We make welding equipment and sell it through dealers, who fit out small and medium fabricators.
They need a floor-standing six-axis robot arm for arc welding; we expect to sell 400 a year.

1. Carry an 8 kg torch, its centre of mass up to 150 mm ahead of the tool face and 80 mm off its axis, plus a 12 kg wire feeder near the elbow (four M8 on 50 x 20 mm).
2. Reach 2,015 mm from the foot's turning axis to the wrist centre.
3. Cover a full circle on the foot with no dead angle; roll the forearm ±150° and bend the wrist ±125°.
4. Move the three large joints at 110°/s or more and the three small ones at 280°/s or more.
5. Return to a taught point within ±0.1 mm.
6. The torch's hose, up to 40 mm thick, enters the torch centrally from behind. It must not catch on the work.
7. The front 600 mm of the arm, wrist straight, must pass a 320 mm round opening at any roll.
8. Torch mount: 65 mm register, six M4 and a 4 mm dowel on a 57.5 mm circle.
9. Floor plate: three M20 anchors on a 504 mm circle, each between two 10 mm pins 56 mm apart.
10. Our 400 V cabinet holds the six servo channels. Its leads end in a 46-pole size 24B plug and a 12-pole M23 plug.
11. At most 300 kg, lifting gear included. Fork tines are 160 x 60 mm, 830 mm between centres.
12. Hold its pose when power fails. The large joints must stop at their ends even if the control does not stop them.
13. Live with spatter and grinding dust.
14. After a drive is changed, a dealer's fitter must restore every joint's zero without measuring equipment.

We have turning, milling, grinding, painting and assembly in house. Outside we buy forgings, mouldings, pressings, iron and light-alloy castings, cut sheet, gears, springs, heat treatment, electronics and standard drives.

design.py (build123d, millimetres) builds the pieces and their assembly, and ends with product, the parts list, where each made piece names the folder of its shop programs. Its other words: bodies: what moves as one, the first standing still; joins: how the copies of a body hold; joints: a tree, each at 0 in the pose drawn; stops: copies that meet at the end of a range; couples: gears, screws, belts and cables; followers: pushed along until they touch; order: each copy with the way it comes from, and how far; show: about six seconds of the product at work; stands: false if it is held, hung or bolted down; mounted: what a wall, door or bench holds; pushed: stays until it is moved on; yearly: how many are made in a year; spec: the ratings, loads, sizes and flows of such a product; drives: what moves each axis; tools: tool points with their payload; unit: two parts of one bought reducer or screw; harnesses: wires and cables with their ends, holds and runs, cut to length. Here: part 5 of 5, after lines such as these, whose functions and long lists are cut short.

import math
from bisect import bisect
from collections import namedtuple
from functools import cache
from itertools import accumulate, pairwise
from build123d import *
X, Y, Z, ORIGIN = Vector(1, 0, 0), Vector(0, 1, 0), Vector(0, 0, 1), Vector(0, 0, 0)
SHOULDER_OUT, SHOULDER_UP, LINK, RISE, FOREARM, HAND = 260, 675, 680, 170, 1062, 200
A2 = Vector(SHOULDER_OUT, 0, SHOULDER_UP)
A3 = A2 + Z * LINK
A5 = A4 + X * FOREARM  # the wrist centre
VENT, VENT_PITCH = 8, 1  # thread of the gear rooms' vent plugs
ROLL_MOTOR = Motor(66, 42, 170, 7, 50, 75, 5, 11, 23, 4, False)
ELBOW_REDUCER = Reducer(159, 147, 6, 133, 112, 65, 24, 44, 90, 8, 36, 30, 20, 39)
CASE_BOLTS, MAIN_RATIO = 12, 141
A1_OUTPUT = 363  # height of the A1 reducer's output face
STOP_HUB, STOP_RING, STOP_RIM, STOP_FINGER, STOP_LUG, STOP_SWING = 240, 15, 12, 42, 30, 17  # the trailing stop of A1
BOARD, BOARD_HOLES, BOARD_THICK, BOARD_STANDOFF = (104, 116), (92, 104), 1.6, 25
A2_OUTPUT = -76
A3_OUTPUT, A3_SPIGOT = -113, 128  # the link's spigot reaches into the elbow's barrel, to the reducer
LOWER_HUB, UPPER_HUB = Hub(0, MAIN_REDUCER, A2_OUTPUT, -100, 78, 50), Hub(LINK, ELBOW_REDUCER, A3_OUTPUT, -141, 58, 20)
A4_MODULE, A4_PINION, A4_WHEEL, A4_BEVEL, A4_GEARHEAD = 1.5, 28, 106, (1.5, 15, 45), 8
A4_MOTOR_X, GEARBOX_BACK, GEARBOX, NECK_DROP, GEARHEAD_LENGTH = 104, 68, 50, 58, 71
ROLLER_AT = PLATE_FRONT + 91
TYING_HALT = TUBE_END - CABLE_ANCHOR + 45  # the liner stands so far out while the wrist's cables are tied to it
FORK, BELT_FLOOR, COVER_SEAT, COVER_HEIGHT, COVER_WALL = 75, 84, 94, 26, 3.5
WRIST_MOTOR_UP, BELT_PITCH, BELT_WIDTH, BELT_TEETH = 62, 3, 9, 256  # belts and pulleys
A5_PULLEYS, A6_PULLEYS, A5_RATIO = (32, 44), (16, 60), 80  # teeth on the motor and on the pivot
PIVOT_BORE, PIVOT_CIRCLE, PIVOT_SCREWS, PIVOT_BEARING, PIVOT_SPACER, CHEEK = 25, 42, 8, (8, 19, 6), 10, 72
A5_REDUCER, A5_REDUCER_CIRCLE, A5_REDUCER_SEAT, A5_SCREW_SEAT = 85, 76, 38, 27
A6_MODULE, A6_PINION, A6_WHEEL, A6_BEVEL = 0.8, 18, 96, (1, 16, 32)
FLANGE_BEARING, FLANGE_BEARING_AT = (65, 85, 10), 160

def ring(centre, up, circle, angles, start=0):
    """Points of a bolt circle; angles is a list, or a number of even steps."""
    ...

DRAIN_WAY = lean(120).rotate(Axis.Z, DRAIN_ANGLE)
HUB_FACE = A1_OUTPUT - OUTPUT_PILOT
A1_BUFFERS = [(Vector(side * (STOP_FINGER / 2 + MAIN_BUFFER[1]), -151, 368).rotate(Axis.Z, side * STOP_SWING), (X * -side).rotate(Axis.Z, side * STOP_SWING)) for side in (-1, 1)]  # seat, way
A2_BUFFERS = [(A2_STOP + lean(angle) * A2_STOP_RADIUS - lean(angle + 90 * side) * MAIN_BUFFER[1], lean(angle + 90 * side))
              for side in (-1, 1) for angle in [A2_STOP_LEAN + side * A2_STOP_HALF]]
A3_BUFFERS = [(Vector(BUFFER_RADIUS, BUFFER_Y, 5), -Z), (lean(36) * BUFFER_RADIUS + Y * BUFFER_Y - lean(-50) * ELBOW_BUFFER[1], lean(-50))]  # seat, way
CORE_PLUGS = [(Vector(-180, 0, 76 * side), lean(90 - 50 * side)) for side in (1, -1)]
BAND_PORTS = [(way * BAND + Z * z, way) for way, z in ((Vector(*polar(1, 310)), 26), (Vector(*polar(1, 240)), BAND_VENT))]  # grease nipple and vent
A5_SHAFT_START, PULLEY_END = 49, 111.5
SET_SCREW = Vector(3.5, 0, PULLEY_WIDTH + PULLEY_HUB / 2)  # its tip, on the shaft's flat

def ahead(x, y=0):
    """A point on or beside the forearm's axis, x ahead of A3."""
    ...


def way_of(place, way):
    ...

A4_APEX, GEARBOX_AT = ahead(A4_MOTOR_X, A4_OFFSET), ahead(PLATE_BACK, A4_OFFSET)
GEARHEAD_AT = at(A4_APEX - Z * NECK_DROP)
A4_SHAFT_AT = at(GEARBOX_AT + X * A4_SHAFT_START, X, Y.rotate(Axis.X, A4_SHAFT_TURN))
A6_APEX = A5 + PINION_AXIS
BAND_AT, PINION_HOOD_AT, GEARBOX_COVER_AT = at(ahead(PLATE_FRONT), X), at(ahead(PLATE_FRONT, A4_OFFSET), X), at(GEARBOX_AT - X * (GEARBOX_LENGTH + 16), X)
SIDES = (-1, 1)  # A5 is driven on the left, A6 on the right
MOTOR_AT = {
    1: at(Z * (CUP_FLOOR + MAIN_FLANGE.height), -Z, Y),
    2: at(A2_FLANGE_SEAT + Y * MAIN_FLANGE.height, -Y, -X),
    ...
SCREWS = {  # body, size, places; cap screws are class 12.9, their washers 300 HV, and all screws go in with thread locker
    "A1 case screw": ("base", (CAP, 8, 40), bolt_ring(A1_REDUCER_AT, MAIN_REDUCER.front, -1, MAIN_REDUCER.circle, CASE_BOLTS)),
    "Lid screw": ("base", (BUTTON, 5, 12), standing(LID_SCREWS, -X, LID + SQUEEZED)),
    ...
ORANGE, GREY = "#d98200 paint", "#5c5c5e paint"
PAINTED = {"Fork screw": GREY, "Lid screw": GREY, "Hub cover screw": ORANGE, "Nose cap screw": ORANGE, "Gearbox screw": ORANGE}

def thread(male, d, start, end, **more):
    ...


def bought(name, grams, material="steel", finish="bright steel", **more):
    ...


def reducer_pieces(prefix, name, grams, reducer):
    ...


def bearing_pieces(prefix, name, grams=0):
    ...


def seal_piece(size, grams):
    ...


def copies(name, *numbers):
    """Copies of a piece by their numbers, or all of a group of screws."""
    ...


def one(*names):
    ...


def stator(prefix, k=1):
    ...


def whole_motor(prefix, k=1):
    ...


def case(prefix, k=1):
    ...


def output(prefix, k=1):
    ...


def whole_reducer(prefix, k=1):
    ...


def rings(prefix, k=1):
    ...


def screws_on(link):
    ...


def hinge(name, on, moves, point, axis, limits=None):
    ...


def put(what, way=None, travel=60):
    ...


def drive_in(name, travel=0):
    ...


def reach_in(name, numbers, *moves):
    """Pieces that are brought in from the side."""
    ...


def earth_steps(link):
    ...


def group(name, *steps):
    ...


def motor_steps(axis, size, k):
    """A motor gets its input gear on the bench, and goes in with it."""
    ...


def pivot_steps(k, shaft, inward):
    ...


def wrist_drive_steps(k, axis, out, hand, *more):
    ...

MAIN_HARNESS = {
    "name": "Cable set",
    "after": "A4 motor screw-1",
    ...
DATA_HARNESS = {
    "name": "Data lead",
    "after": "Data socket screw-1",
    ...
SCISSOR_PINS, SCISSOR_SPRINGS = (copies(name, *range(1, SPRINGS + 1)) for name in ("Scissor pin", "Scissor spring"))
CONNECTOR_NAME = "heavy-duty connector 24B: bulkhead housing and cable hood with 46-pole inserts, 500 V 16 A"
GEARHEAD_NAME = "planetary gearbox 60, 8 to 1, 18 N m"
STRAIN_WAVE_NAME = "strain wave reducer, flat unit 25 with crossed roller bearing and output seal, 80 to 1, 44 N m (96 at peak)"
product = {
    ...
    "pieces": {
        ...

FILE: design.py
        **reducer_pieces("Elbow reducer", "cycloidal reducer size 42, 141 to 1, 412 N m, with main bearings and seals", 6300, ELBOW_REDUCER),
        "Gearhead case": bought(GEARHEAD_NAME, 700, finish=ORANGE, threads=[thread(False, 5, p, p + Z * 12) for p in ring(Z * -GEARHEAD_LENGTH, Z, ROLL_MOTOR.circle, 4, 45)]),
        "Gearhead output": bought(GEARHEAD_NAME, 280),
        "Gearhead sun": bought(GEARHEAD_NAME, 60),
        "A5 reducer case": bought(STRAIN_WAVE_NAME, 600),
        "A5 reducer flexspline": bought(STRAIN_WAVE_NAME, 400, threads=[thread(False, 4, p, p - Z * 8) for p in ring(Z * (FORK - A5_REDUCER_SEAT), Z, PIVOT_CIRCLE, PIVOT_SCREWS)]),
        "A5 reducer wave generator": bought(STRAIN_WAVE_NAME, 200, threads=[thread(False, 4, Z * (A5_SHAFT_START - A5_REDUCER_SEAT), Z * 3)]),
        "A4 bevel pinion": bought("hardened and lapped bevel gear, module 1.5, 15 teeth, hub 20 k5, bore 12 with keyway", 62),
        "A4 bevel wheel": bought("hardened and lapped bevel gear, module 1.5, 45 teeth, bore 15 with keyway", 310),
        "A6 bevel pinion": bought("case-hardened and lapped bevel pinion shaft, module 1, 16 teeth, stem 8", 27),
        "A6 bevel wheel": bought("case-hardened and lapped bevel gear, module 1, 32 teeth, bore 8 N7 with a flat", 32),
        **{name: bought(f"timing pulley HTD 3M, {teeth} teeth, 9 mm belt, bore 8", grams, "aluminium", "aluminium", threads=[thread(False, 4, SET_SCREW, SET_SCREW + X * 4.5)])
           for name, teeth, grams in zip(("A5 motor pulley", "A5 pulley", "A6 motor pulley", "A6 pulley"), A5_PULLEYS + A6_PULLEYS, (25, 47, 8, 86))},
        **{f"{axis} belt": bought(f"timing belt round-tooth 3 mm, 9 wide, endless, {BELT_PITCH * BELT_TEETH} long, {BELT_TEETH} teeth", 15, "rubber", "black rubber", flexible=True) for axis in ("A5", "A6")},
        **bearing_pieces("A4 bearing", "crossed roller bearing 120 x 150 x 16, 24 kN", 720),
        **bearing_pieces("Flange bearing", "angular contact ball bearing 71813, 65 x 85 x 10, 25 degrees, 12.7 kN, of a matched pair, back to back with light preload", 130),
        **bearing_pieces("A4 front bearing", "BEARING 6205"),
        **bearing_pieces("A4 rear bearing", "BEARING 6002"),
        **bearing_pieces("A4 neck bearing", "double-row angular contact ball bearing 3904, 20 x 37 x 13, 9 kN", 50),
        **bearing_pieces("A5 bearing", "BEARING 6805"),
        **bearing_pieces("Pivot bearing", "BEARING 698"),
        **bearing_pieces("A6 front bearing", "BEARING 6803"),
        **bearing_pieces("A6 rear bearing", "BEARING 608"),
        "Main input seal": seal_piece("50 x 72 x 8", 35),
        "Elbow input seal": seal_piece("30 x 47 x 7", 16),
        "A4 seal": seal_piece("130 x 150 x 10", 80),
        "A5 seal": seal_piece("25 x 37 x 5", 6),
        "Pivot seal": seal_piece("12 x 22 x 4", 3),
        "Flange rear seal": seal_piece("55 x 65 x 8", 16),
        "Flange front seal": seal_piece("65 x 80 x 8", 28),
        "Seal sleeve": bought("hardened and ground inner ring IR 120 x 130 x 30", 440, "bearing steel"),
        "V-ring": bought("V-ring seal, type L, for a 420 shaft, bore 385 when free, NBR", 45, "rubber NBR", "black rubber"),
        "Gearbox O-ring": {"bought": "ORING 63x2", "material": "rubber NBR"},
        "A4 wave spring": bought("wave spring washer for bearing 6205, 51.6 x 46 x 0.6, 3.5 free, 100 N", 2, "spring steel"),
        "A6 wave spring": bought("wave spring washer for bearing 6803, 25.6 x 22 x 0.3, 3 free, 30 N", 0.3, "spring steel"),
        "A4 shim": bought("shim ring 22 x 32 x 1, steel, DIN 988", 3),
        "A4 neck shim": bought("shim ring 30 x 37 x 1, steel", 3),
        "A6 circlip": bought("shaft circlip DIN 471 17 x 1, groove 16.2 x 1.1", 0.8, "spring steel", "blackened steel", flexible=True),
        "Scissor circlip": bought("shaft circlip DIN 471 130 x 4, groove 126 x 4.15", 110, "spring steel", "blackened steel"),
        "Grease nipple": bought("funnel-type grease nipple DIN 3405 A, M6", 2, threads=[thread(True, 6, ORIGIN, Z * -6)]),
        "Grommet": bought("slit oval cable grommet 96 x 40 for a 31 mm bundle, EPDM", 28, "rubber EPDM", "black rubber"),
        "Sealing cap": bought("sealing end cap 35 x 7, NBR", 8, "rubber NBR", "black rubber"),
        "Core cap": bought("sealing end cap 47 x 7, NBR", 13, "rubber NBR", ORANGE),
        "A4 key": bought("parallel key DIN 6885 A 5 x 5 x 16", 3),
        "A4 spacer": bought("spacer sleeve 25 x 32 x 25, steel", 61),
        "Pivot spacer": bought("spacer sleeve 8 x 10.5 x 10, steel", 3),
        "Screw plug": bought("screw plug DIN908 M16x1.5, steel, hexagon socket 8", 22, finish="grey steel", threads=[thread(True, 16, ORIGIN, Z * -12)]),
        "Drain plug": bought("taper screw plug DIN906 M20x1.5, steel, hexagon socket 10", 19.3, finish=GREY, threads=[thread(True, 20, ORIGIN, Z * -10, taper="1:16")]),
        **{f"{axis} buffer": bought("polyurethane stop buffer 40 x 40, 90 Shore A, stud M10", 90, "polyurethane rubber", "#d98200 plastic", threads=[thread(True, 10, ORIGIN, Z * -12)]) for axis in ("A1", "A2")},
        "A3 buffer": bought("rubber stop buffer 30 x 12, stud M8", 28, "rubber", "grey rubber", threads=[thread(True, 8, ORIGIN, Z * -12)]),
        "Board standoff": bought("male-female hexagon standoff M3 x 25 + 6, brass", 5, "brass", "brass", threads=[thread(True, 3, ORIGIN, Z * -6), thread(False, 3, Z * BOARD_STANDOFF, Z * (BOARD_STANDOFF - 6))]),
        **{name: bought(f"male-female hexagon standoff M5 x {long} + 8, steel", round(0.42 * long), threads=[thread(True, 5, ORIGIN, Z * -8), thread(False, 5, Z * long, Z * (long - 10))])
           for name, long in (("Shoulder standoff", LOWER_HUB.standoff), ("Elbow standoff", UPPER_HUB.standoff))},
        "Large clip": bought("rubber-lined steel cable clamp for a 42 mm conduit, M6", 28, finish="blackened steel"),
        "Disc clamp": bought("rubber-lined hinged steel pipe clamp 40 to 43 mm, with an M8 nut", 60, finish="zinc steel", threads=[thread(False, 8, ORIGIN, Z * 10)]),
        "Arm clip": bought("rubber-lined steel cable clamp for a 22 mm bundle, M6", 17, finish="blackened steel"),
        "Wrist clip": bought("rubber-lined steel cable clamp for a 16 mm bundle, M6", 14, finish="blackened steel"),
        "Motor socket": bought(CONNECTOR_NAME, 330, "aluminium", GREY),
        "Motor plug": bought(CONNECTOR_NAME, 480, "aluminium", GREY),
        "Data socket": bought("circular connector M23, 12-pole flange socket", 50, "brass", "grey steel"),
        "Earth lock washer": bought("serrated lock washer DIN 6798 A, M6", 0.4),
        "Fork washer": {"bought": "ISO7089 M12", "finish": GREY},
        "Set screw": {"bought": "ISO4026 M4x4"},
        "Sleeve screw": {"bought": "ISO4026 M4x16"},
        "Jack screw": {"bought": "ISO4026 M6x20"},
        "Tension screw": {"bought": "ISO4026 M8x60"},
        "Vent plug": bought("taper screw plug DIN906 M8x1, steel, hexagon socket 4", 2.5, finish="blackened steel", threads=[thread(True, VENT, ORIGIN, Z * -8, pitch=VENT_PITCH, taper="1:16")]),
        "Nose vent plug": bought("screw plug DIN908 M8x1, steel, hexagon socket 4", 5.1, finish=ORANGE, threads=[thread(True, VENT, ORIGIN, Z * -8, pitch=VENT_PITCH)]),
        "Sealing ring": bought("flat sealing ring DIN 7603 8 x 12 x 1, copper, for M8", 0.5, "copper", "copper"),
        "Scissor pin": bought("slotted spring pin ISO 8752 5 x 20, heavy duty, 17.54 kN", 1.8, "spring steel", "blackened steel"),
        "Dowel": {"bought": "ISO2338 6x16"},
        "Main flange washer": {"bought": "ISO7089 M8"},
        "Elbow flange washer": {"bought": "ISO7089 M6"},
        "Earth terminal washer": {"bought": "ISO7089 M8"},
        "Stop ring washer": bought("large washer ISO 7093, 8.4 x 24 x 2", 6),
        **{name: {"bought": f"{standard} M{d}x{length}", "finish": PAINTED.get(name, "grey steel")} for name, (_, (standard, d, length), _) in SCREWS.items()},
    },
    "bodies": {
        "base": ["Base-1"],
        "column": [*one("Column", "Grommet", "A1 centring ring", "Disc clamp"), *copies("Grease nipple", 1, 2), *output("Main reducer"), *case("Main reducer", 2), *copies("Main motor flange", 1, 2), *copies("Main input seal", 1, 2), *stator("Main motor"), *stator("Main motor", 2),
                   *copies("Fork plate", 1, 2), *copies("Fork pocket", 1, 2, 3, 4), *copies("Fork washer", *range(1, 7)), *copies("A1 buffer", 1, 2), *copies("A2 buffer", 1, 2), *copies("Arm clip", 1, 2),
                   *copies("Stop ring washer", 1, 2, 3), *copies("Main flange washer", *range(1, 25)), "Earth lock washer-2", *screws_on("column")],
        "A1 stop": ["Stop ring-1"],
        "link": [*one("Link arm", "Shoulder cover", "Elbow cover", "A2 pressure ring", "A3 pressure ring"), *output("Main reducer", 2), *output("Elbow reducer"), *copies("Screw plug", 1, 2), *copies("Shoulder standoff", 1, 2, 3), *copies("Elbow standoff", 1, 2, 3),
                 *copies("Gauge cartridge", 1, 2), *copies("Core cap", 1, 2), *copies("Arm clip", 3, 4), "Earth lock washer-3", *screws_on("link")],
        "elbow": [*one("Elbow housing", "Elbow motor flange", "Elbow input seal", "Liner guide", "A4 band", "A4 bearing outer ring", "A4 retaining ring", "A4 seal", "A4 gearbox", "A4 gearbox cover",
                       "A4 rear bearing outer ring", "A4 front bearing outer ring", "Gearhead case", "Pinion hood", "Gearbox O-ring", "Jack screw", "A4 shim", "A4 wave spring", "Dowel"),
                  "A4 neck bearing outer ring-1", *copies("A4 neck shim", 1, 2), *case("Elbow reducer"), *stator("Elbow motor"), *stator("Roll motor"),
                  *copies("A3 buffer", 1, 2), *copies("Grease nipple", 3, 4, 5), *copies("Vent plug", 1, 2), *copies("Elbow flange washer", *range(1, 13)), "A4 seal-2", "Earth lock washer-4", "Arm clip-5", "Wrist clip-1", *screws_on("elbow")],
        "forearm": [*one("Forearm tube", "A4 ring gear", "Seal sleeve", "A4 bearing inner ring", "Hose liner", "Liner carrier", "Wrist frame", "A5 belt", "A6 belt", "A5 reducer flexspline", "A5 bearing inner ring"),
                    *stator("Wrist motor"), *stator("Wrist motor", 2), *copies("Belt cover", 1, 2), *copies("Pivot", 1, 2), *copies("Pivot bearing outer ring", 1, 2, 3, 4), *copies("Screw plug", 3, 4),
                    *one("Scissor gear", "Scissor circlip"), *SCISSOR_PINS, *SCISSOR_SPRINGS, *[f"{name}-{k}" for name in ("Pivot shim", "Pivot seal", "Motor plate", "Tension screw") for k in (1, 2)],
                    "Dowel-2", "Earth lock washer-5", *screws_on("forearm")],
        "hand": [*one("Hand", "A5 reducer case", "A5 bearing outer ring", "Sealing cap", "Flange rear seal", "Flange front seal", "Nose cap", "A6 sleeve", "A6 shim", "A6 wave spring",
                      "A6 front bearing outer ring", "A6 rear bearing outer ring", "A5 seal", "Sealing ring", "Nose vent plug"), *copies("Sleeve screw", 1, 2), *copies("Grease nipple", 6, 7), "Vent plug-3",
                 *copies("Flange bearing outer ring", 1, 2), *screws_on("hand")],
        "flange": [*one("Tool flange", "A6 ring gear"), *copies("Flange bearing inner ring", 1, 2)],
        "A1 rotor": ["Main motor rotor-1", "Main reducer input gear-1", "A1 gear screw-1"],
        "A2 rotor": ["Main motor rotor-2", "Main reducer input gear-2", "A2 gear screw-1"],
        "A3 rotor": one("Elbow motor rotor", "Elbow reducer input gear", "A3 gear screw"),
        "A4 rotor": one("Roll motor rotor", "Gearhead sun"),
        "A4 bevel": one("Gearhead output", "A4 bevel pinion", "A4 neck bearing inner ring"),
        "A4 pinion": one("A4 pinion shaft", "A4 bevel wheel", "A4 key", "A4 spacer", "A4 rear bearing inner ring", "A4 front bearing inner ring"),
        "A5 rotor": ["Wrist motor rotor-1", "A5 motor pulley-1", "Set screw-1"],
        "A5 input": [*one("A5 input shaft", "A5 reducer wave generator", "A5 pulley", "Pivot spacer", "Pulley spacer", "A5 draw screw"), "Set screw-3", *copies("Pivot bearing inner ring", 1, 2)],
        "A6 rotor": ["Wrist motor rotor-2", "A6 motor pulley-1", "Set screw-2"],
        "A6 bevel": [*one("A6 bevel pinion", "A6 pulley"), "Pivot spacer-2", "Pulley spacer-2", "Set screw-4", *copies("Pivot bearing inner ring", 3, 4)],
        "A6 pinion": one("A6 pinion shaft", "A6 bevel wheel", "A6 front bearing inner ring", "A6 rear bearing inner ring", "A6 circlip"),
    },
    "joins": [
        *[[f"Fork pocket-{k}", f"Fork plate-{(k + 1) // 2}", "weld"] for k in range(1, 5)],  # MAG fillet welds
        ["Hose liner-1", "Liner carrier-1", "weld"],  # TIG fillet weld
        ["Grommet-1", "Column-1", "glue"],
        ["Pinion hood-1", "A4 band-1", "glue"],  # with the sealant that also beds the band on the elbow
        ["Pulley spacer-1", "A5 input shaft-1", "glue"],  # retaining compound, which also seals the bore
        ["Pulley spacer-2", "A6 bevel pinion-1", "glue"],
        ["A6 circlip-1", "A6 pinion shaft-1", "snap"],
        ["Scissor circlip-1", "A4 ring gear-1", "snap"],
        *[[pin, "A4 ring gear-1", "press"] for pin in SCISSOR_PINS],
        ["A4 seal-2", "Elbow housing-1", "press"],
        ["V-ring-1", "Base-1", "press"],  # stretched over the drum
        # Seals and caps are drawn without their oversize, and the gearhead grips its motor's shaft with a clamping hub
        *[[f"Core cap-{k}", "Link arm-1", "press"] for k in (1, 2)],
        *[[f"Main input seal-{k}", f"Main motor flange-{k}", "press"] for k in (1, 2)],
        *[[f"Pivot seal-{k}", f"Pivot-{k}", "press"] for k in (1, 2)],
        *[[*one(inner, outer), "press"] for inner, outer in (
            ("Elbow input seal", "Elbow motor flange"), ("A4 seal", "A4 retaining ring"), ("Flange rear seal", "Hand"), ("Flange front seal", "Nose cap"), ("Sealing cap", "Hand"), ("A5 seal", "Hand"),
            ("A4 pinion shaft", "A4 front bearing inner ring"), ("A4 pinion shaft", "A4 rear bearing inner ring"), ("A4 bevel pinion", "A4 neck bearing inner ring"), ("A4 ring gear", "A4 bearing inner ring"),
            ("Gearhead sun", "Roll motor rotor"), ("A5 bearing outer ring", "Hand"), ("A6 pinion shaft", "A6 bevel wheel"), ("Tool flange", "A6 ring gear"),
            ("A6 pinion shaft", "A6 front bearing inner ring"), ("A6 pinion shaft", "A6 rear bearing inner ring"))],
        *[[f"Pivot bearing outer ring-{k}", f"Pivot-{(k + 1) // 2}", "press"] for k in range(1, 5)],
        *[["Tool flange-1", f"Flange bearing inner ring-{k}", "press"] for k in (1, 2)],
    ],
    "joints": [
        hinge("A1", "base", "column", Z * A1_OUTPUT, Z, [-185, 185]),
        hinge("A2", "column", "link", A2 + Y * A2_OUTPUT, Y, [-65, 125]),
        hinge("A3", "link", "elbow", A3 + Y * A3_OUTPUT, Y, [-210, 64]),
        hinge("A4", "elbow", "forearm", ahead(ROLLER_AT), X, [-165, 165]),
        hinge("A5", "forearm", "hand", A5, Y, [-140, 140]),
        hinge("A6", "hand", "flange", A5 + X * FLANGE_BEARING_AT, X),
        hinge("A1 stop", "column", "A1 stop", Z * (HUB_FACE + STOP_RING / 2), Z, [-STOP_SWING, STOP_SWING]),
        hinge("A1 rotor", "column", "A1 rotor", MOTOR_AT[1].position, Z),
        hinge("A2 rotor", "column", "A2 rotor", MOTOR_AT[2].position, Y),
        hinge("A3 rotor", "elbow", "A3 rotor", MOTOR_AT[3].position, Y),
        hinge("A4 pinion", "elbow", "A4 pinion", GEARBOX_AT, X),
        hinge("A4 bevel", "elbow", "A4 bevel", GEARHEAD_AT.position, Z),
        hinge("A4 rotor", "elbow", "A4 rotor", MOTOR_AT[4].position, Z),
        hinge("A5 input", "forearm", "A5 input", A5 + Y * FORK, Y),
        hinge("A5 rotor", "forearm", "A5 rotor", MOTOR_AT[5].position, Y),
        hinge("A6 pinion", "hand", "A6 pinion", A6_APEX + X * 20, X),
        hinge("A6 bevel", "hand", "A6 bevel", A5 - Y * FORK, Y),  # it runs in the forearm's right pivot, on the A5 axis; its turn is counted from the hand
        hinge("A6 rotor", "forearm", "A6 rotor", MOTOR_AT[6].position, Y),
    ],
    "stops": [{"joint": "A1 stop", "at": side * STOP_SWING, "between": ["Stop ring-1", f"A1 buffer-{k}"]} for k, side in enumerate(SIDES, 1)],
    "followers": [{"joint": "A1 stop", "between": ["Stop ring-1", "Base-1"], "pushed": True}],
    "couples": [
        {"follows": "A1 rotor", "drive": "A1", "ratio": MAIN_RATIO - 1, "between": ["Main reducer input gear-1", "Main reducer crank-1"], "unit": True},
        {"follows": "A2 rotor", "drive": "A2", "ratio": MAIN_RATIO, "between": ["Main reducer input gear-2", "Main reducer crank-4"], "unit": True},
        {"follows": "A3 rotor", "drive": "A3", "ratio": -MAIN_RATIO, "between": one("Elbow reducer input gear", "Elbow reducer crank"), "unit": True},
        {"follows": "A4 pinion", "drive": "A4", "ratio": -A4_WHEEL / A4_PINION, "between": one("A4 pinion shaft", "A4 ring gear")},
        {"follows": "A4 bevel", "drive": "A4 pinion", "ratio": -A4_BEVEL[2] / A4_BEVEL[1], "between": one("A4 bevel pinion", "A4 bevel wheel")},
        {"follows": "A4 rotor", "drive": "A4 bevel", "ratio": A4_GEARHEAD, "between": one("Gearhead sun", "Gearhead output"), "unit": True},
        {"follows": "A5 input", "drive": "A5", "ratio": A5_RATIO + 1, "between": one("A5 reducer wave generator", "A5 reducer case"), "unit": True},
        {"follows": "A5 rotor", "drive": "A5 input", "between": ["A5 motor pulley-1", "A5 pulley-1"], "belt": "A5 belt-1"},
        {"follows": "A6 pinion", "drive": "A6", "ratio": -A6_WHEEL / A6_PINION, "between": one("A6 pinion shaft", "A6 ring gear")},
        {"follows": "A6 bevel", "drive": "A6 pinion", "ratio": A6_BEVEL[2] / A6_BEVEL[1], "between": one("A6 bevel pinion", "A6 bevel wheel")},
        {"follows": "A6 rotor", "drive": "A6 bevel", "between": ["A6 motor pulley-1", "A6 pulley-1"], "belt": "A6 belt-1"},  # to hold A6, the motor also turns 3.75 times as far as A5 swings, which the controller adds
    ],
    "drives": [  # motor torque x ratio x 0.8 (A5: 0.72), or the gearing's own limit
        {"joint": "A1", "by": ["Main motor housing-1", "Main motor rotor-1"], "rated": 1000, "peak": 2500, "speed": 127, "brake": True},
        {"joint": "A2", "by": ["Main motor housing-2", "Main motor rotor-2"], "rated": 1000, "peak": 2800, "speed": 130, "brake": True},
        {"joint": "A3", "by": one("Elbow motor housing", "Elbow motor rotor"), "rated": 412, "peak": 1000, "speed": 125, "brake": True},
        {"joint": "A4", "by": one("Roll motor housing", "Roll motor rotor"), "rated": 60, "peak": 120, "speed": 315, "brake": True},
        {"joint": "A5", "by": ["Wrist motor housing-1", "Wrist motor rotor-1"], "rated": 40, "peak": 90, "speed": 320, "brake": True},
        {"joint": "A6", "by": ["Wrist motor housing-2", "Wrist motor rotor-2"], "rated": 12, "peak": 25, "speed": 680, "brake": True, "with": "A5"},
    ],
    "tools": [{"on": "Tool flange-1", "at": tuple(A5 + X * HAND), "payload_kg": 8}],
    "order": [
        put("Base-1"), put("Drain plug-1", DRAIN_WAY, 20), put("V-ring-1", Z, 20), put("Gauge post-1", Z, 15), put("Earth terminal washer-1", Y, 10), drive_in("Earth terminal screw"),
        put(copies("Board standoff", 1, 2, 3, 4), -Y, 12), put("Resolver board-1", -Y, 20), drive_in("Board screw"), *earth_steps("base"),
        put(whole_reducer("Main reducer"), Z, 120), drive_in("A1 case screw"),
        group("column", put("Column-1"), *[put(f"{axis} buffer-{k}", way, 15) for axis, seats in (("A1", A1_BUFFERS), ("A2", A2_BUFFERS)) for k, (_, way) in enumerate(seats, 1)],
              put("Stop ring-1", -Z, 50), put(copies("Stop ring washer", 1, 2, 3), -Z, 30), drive_in("Stop ring screw"), put(copies("Arm clip", 1, 2), Y, 30), drive_in("Column clip screw"), *earth_steps("column")),
        put("@column", Z, 150), put("A1 centring ring-1", Z, 400), drive_in("A1 output screw"),
        group("A1 flange", put("Main motor flange-1"), put("Main input seal-1", Z, 20), put("Grease nipple-1", Z, 45)), put("@A1 flange", Z, 400),
        put(copies("Main flange washer", *range(1, 13)), Z, 350), drive_in("A1 flange screw"),
        motor_steps(1, "Main", 1), put("@A1 motor", Z, 350), drive_in("A1 motor screw"),
        put(whole_reducer("Main reducer", 2), Y, 220),
        group("A2 flange", put("Main motor flange-2"), put("Main input seal-2", Y, 20), put("Grease nipple-2", Y, 45)), put("@A2 flange", Y, 150),
        put(copies("Main flange washer", *range(13, 25)), Y, 60), drive_in("A2 case screw"),
        motor_steps(2, "Main", 2), put("@A2 motor", Y, 130), drive_in("A2 motor screw"),
        group("link", put("Link arm-1"), put(copies("Core cap", 1, 2), Y, 12), put(copies("Gauge cartridge", 1, 2), Y, 12), put(copies("Arm clip", 3, 4), Y, 30), drive_in("Link clip screw"),
              *earth_steps("link")),
        put("@link", -Y, 80), put("A2 pressure ring-1", -Y, 170), drive_in("A2 output screw"),
        group("A3 flange", put("Elbow motor flange-1"), put("Elbow input seal-1", Y, 20), put("Grease nipple-3", Y, 40)), motor_steps(3, "Elbow", 1),

        group("elbow", put("Elbow housing-1"), put("A3 buffer-1", A3_BUFFERS[0][1], 15), put("A3 buffer-2", A3_BUFFERS[1][1], 15), put(whole_reducer("Elbow reducer"), Y, 200),
              put("@A3 flange", Y, 150), put(copies("Elbow flange washer", *range(1, 13)), Y, 100), drive_in("A3 case screw"), put("@A3 motor", Y, 130), drive_in("A3 motor screw", 220),
              put("A4 seal-2", X, 20), put("Dowel-1", X, 30)),
        put("@elbow", Y, 60), put("A3 pressure ring-1", -Y, 130), drive_in("A3 output screw"),
        put(copies("Screw plug", 1, 2), -Y, 20), put(copies("Shoulder standoff", 1, 2, 3) + copies("Elbow standoff", 1, 2, 3), -Y, 15), put(one("Shoulder cover", "Elbow cover"), -Y, 130), drive_in("Hub cover screw"),
        group("A4 ring", put("A4 retaining ring-1"), put("A4 seal-1", X, 20)),
        group("tube", put("Forearm tube-1"), put("Seal sleeve-1", -X, 50), put("Dowel-2", X, 15)),
        group("ring gear", put("A4 ring gear-1"), put(SCISSOR_PINS, X, 80), put("Scissor gear-1", X, 70), put(SCISSOR_SPRINGS, X, 70), put("Scissor circlip-1", X, 65)),
        group("forearm", put("A4 band-1"), put("Pinion hood-1", -X, 85), drive_in("Pinion hood screw", 70), put("Grease nipple-4", way_of(BAND_AT, BAND_PORTS[0][1]), 10),
              put(rings("A4 bearing"), X, 60), put("@A4 ring", X, 40), drive_in("Bearing ring screw"), put("@tube", X, 60),
              put("@ring gear", -X, 110), drive_in("Ring gear screw")),
        reach_in("Liner guide", (1,), -X, Y * 220), drive_in("Guide screw"), put("@forearm", X, 30), drive_in("Band screw"),
        group("A4 shaft", put("A4 pinion shaft-1"), put(rings("A4 front bearing"), -X, 100), put("A4 spacer-1", -X, 80), put("A4 key-1", way_of(A4_SHAFT_AT, X), 10),
              put("A4 bevel wheel-1", -X, 50), put(rings("A4 rear bearing"), -X, 20)),
        group("A4 bevel", put("A4 bevel pinion-1"), put(rings("A4 neck bearing"), -Z, 20)),
        group("A4 gearbox", put("A4 gearbox-1"), put("A4 wave spring-1", -X, 75), put("@A4 shaft", -X, 130), put("A4 shim-1", -X, 10), put("A4 gearbox cover-1", -X, 20),
              put("A4 neck shim-1", -Z, 25), put("@A4 bevel", -Z, 40), put(["Grease nipple-5", "Vent plug-2"], -X, 18), put("Gearbox O-ring-1", X, 65)),
        # A service screw with a 40 degree point stands in the band's vent, and holds the scissor gear's teeth in line until the pinion is in.
        put("@A4 gearbox", -X, 110), put("Jack screw-1", Y, 25), drive_in("Gearbox screw"), put("Vent plug-1", way_of(BAND_AT, BAND_PORTS[1][1]), 10),
        put("A4 neck shim-2", -Z, 10), put(one("Gearhead case", "Gearhead output", "Gearhead sun"), -Z, 45), drive_in("Gearhead screw", 90),
        put(whole_motor("Roll motor"), -Z, 40), drive_in("A4 motor screw", 190),
        put("Large clip-1", -X, 170), drive_in("Floor clip screw", 170), reach_in("Disc clamp", (1,), Z * -120, X * -170), drive_in("Disc clamp screw"), put("Grommet-1", Z, 20),
        group("liner", put("Liner carrier-1"), put("Hose liner-1", -X, 20)),
        group("frame", put("Wrist frame-1"), put("Screw plug-3", CORE_PLUGS[0][1], 20), put("Screw plug-4", CORE_PLUGS[1][1], 20)),
        # The liner halts with its tie holes before the tube's mouth. The cable set, still loose from the link on, is drawn out and tied there, and goes back in with it.
        {"put": ["@liner"], "path": [(TYING_HALT, 0, 0), (590 - TYING_HALT, 0, 0)]},
        put(["Arm clip-5", "Wrist clip-1"], Y, 80), drive_in("Elbow clip screw"), *earth_steps("elbow"),
        put("@frame", X, 30), drive_in("Wrist screw", 240), reach_in("Earth lock washer", (5,), X * 62, Z * 110), drive_in("Forearm earth screw", 240),
        group("A6 shaft", put("A6 pinion shaft-1"), put(rings("A6 front bearing"), X, 40), put("A6 circlip-1", X, 35), put("A6 wave spring-1", -X, 125), put("A6 sleeve-1", -X, 125),
              put(rings("A6 rear bearing"), -X, 25), put("A6 bevel wheel-1", -X, 20), put("A6 shim-1", X, 135)),
        group("flange", put("Tool flange-1"), put(rings("Flange bearing", 2), -X, 60), put(rings("Flange bearing"), -X, 50), put("A6 ring gear-1", -X, 40)),
        group("nose cap", put("Nose cap-1"), put("Flange front seal-1", -X, 20)),  # its seal goes over a fitting cone that stands on the flange's face
        group("hand", put("Hand-1"), put([*copies("Grease nipple", 6, 7), "Vent plug-3"], -Z, 12), put("Sealing ring-1", Y, 12), put("Nose vent plug-1", Y, 12), put("@A6 shaft", -X, 200),
              put(copies("Sleeve screw", 1, 2), -Z, 25), put("Flange rear seal-1", X, 70), put("@flange", X, 70), put("@nose cap", X, 30), drive_in("Nose cap screw"),
              put(rings("A5 bearing"), -Y, 20), put("A5 seal-1", -Y, 15), put(one("A5 reducer case", "A5 reducer flexspline", "A5 reducer wave generator"), Y, 40), drive_in("A5 case screw")),
        put("@hand", X, 110),
        pivot_steps(1, "A5 input shaft-1", -Y), *wrist_drive_steps(1, "A5", Y, "Left", drive_in("A5 draw screw")),
        # With the sleeve locked, the bevel pair is measured through the cheek's open end and set by its two shims; the cap then closes it.
        pivot_steps(2, "A6 bevel pinion-1", Y), *wrist_drive_steps(2, "A6", -Y, "Right", put("Sealing cap-1", -X, 25)),
        put("Hood gasket-1", Y, 20), put("Hood gasket-2", -Y, 50), put("Lid gasket-1", -X, 20),
        group("motor hood", put("Motor hood-1"), put(one("Motor socket", "Motor plug"), -X, 20), drive_in("Motor socket screw")), put("@motor hood", Y, 40), drive_in("Motor hood screw"),
        group("data hood", put("Data hood-1"), put("Data socket-1", -X, 20), drive_in("Data socket screw", 60)), put("@data hood", -Y, 50), drive_in("Data hood screw"),
        put("Rear lid-1", -X, 150), drive_in("Lid screw"),
        *[group(f"fork {k}", put(f"Fork plate-{k}"), put(copies("Fork pocket", 2 * k - 1, 2 * k), -Z, 20)) for k in (1, 2)],
        put("@fork 1", Z, 30), put("@fork 2", Z, 30), put(copies("Fork washer", *range(1, 7)), Z, 15), drive_in("Fork screw"),
    ],
    "harnesses": [MAIN_HARNESS, DATA_HARNESS],
    "show": [
        {"move": {"A1": -45, "A2": 30, "A3": -5, "A4": -85, "A5": 60, "A6": -120}, "seconds": 1.4},
        {"move": {"A1": -25, "A2": 45, "A3": -5, "A4": -30, "A5": 50, "A6": -60}, "seconds": 0.8},
        {"move": {"A1": 25, "A2": 45, "A3": -5, "A4": 30, "A5": 50, "A6": 60}, "seconds": 1.8, "steady": True},
        {"move": {"A1": 40, "A2": -20, "A3": -25, "A4": 85, "A5": -85, "A6": 240}, "seconds": 1.3},
        {"move": {"A1": 0, "A2": 0, "A3": 0, "A4": 0, "A5": 0, "A6": 0}, "seconds": 1.2},
    ],
    "stands": False,
    "mounted": ["Base-1"],
    "spec": {"grams": 240000 + 16000},
}
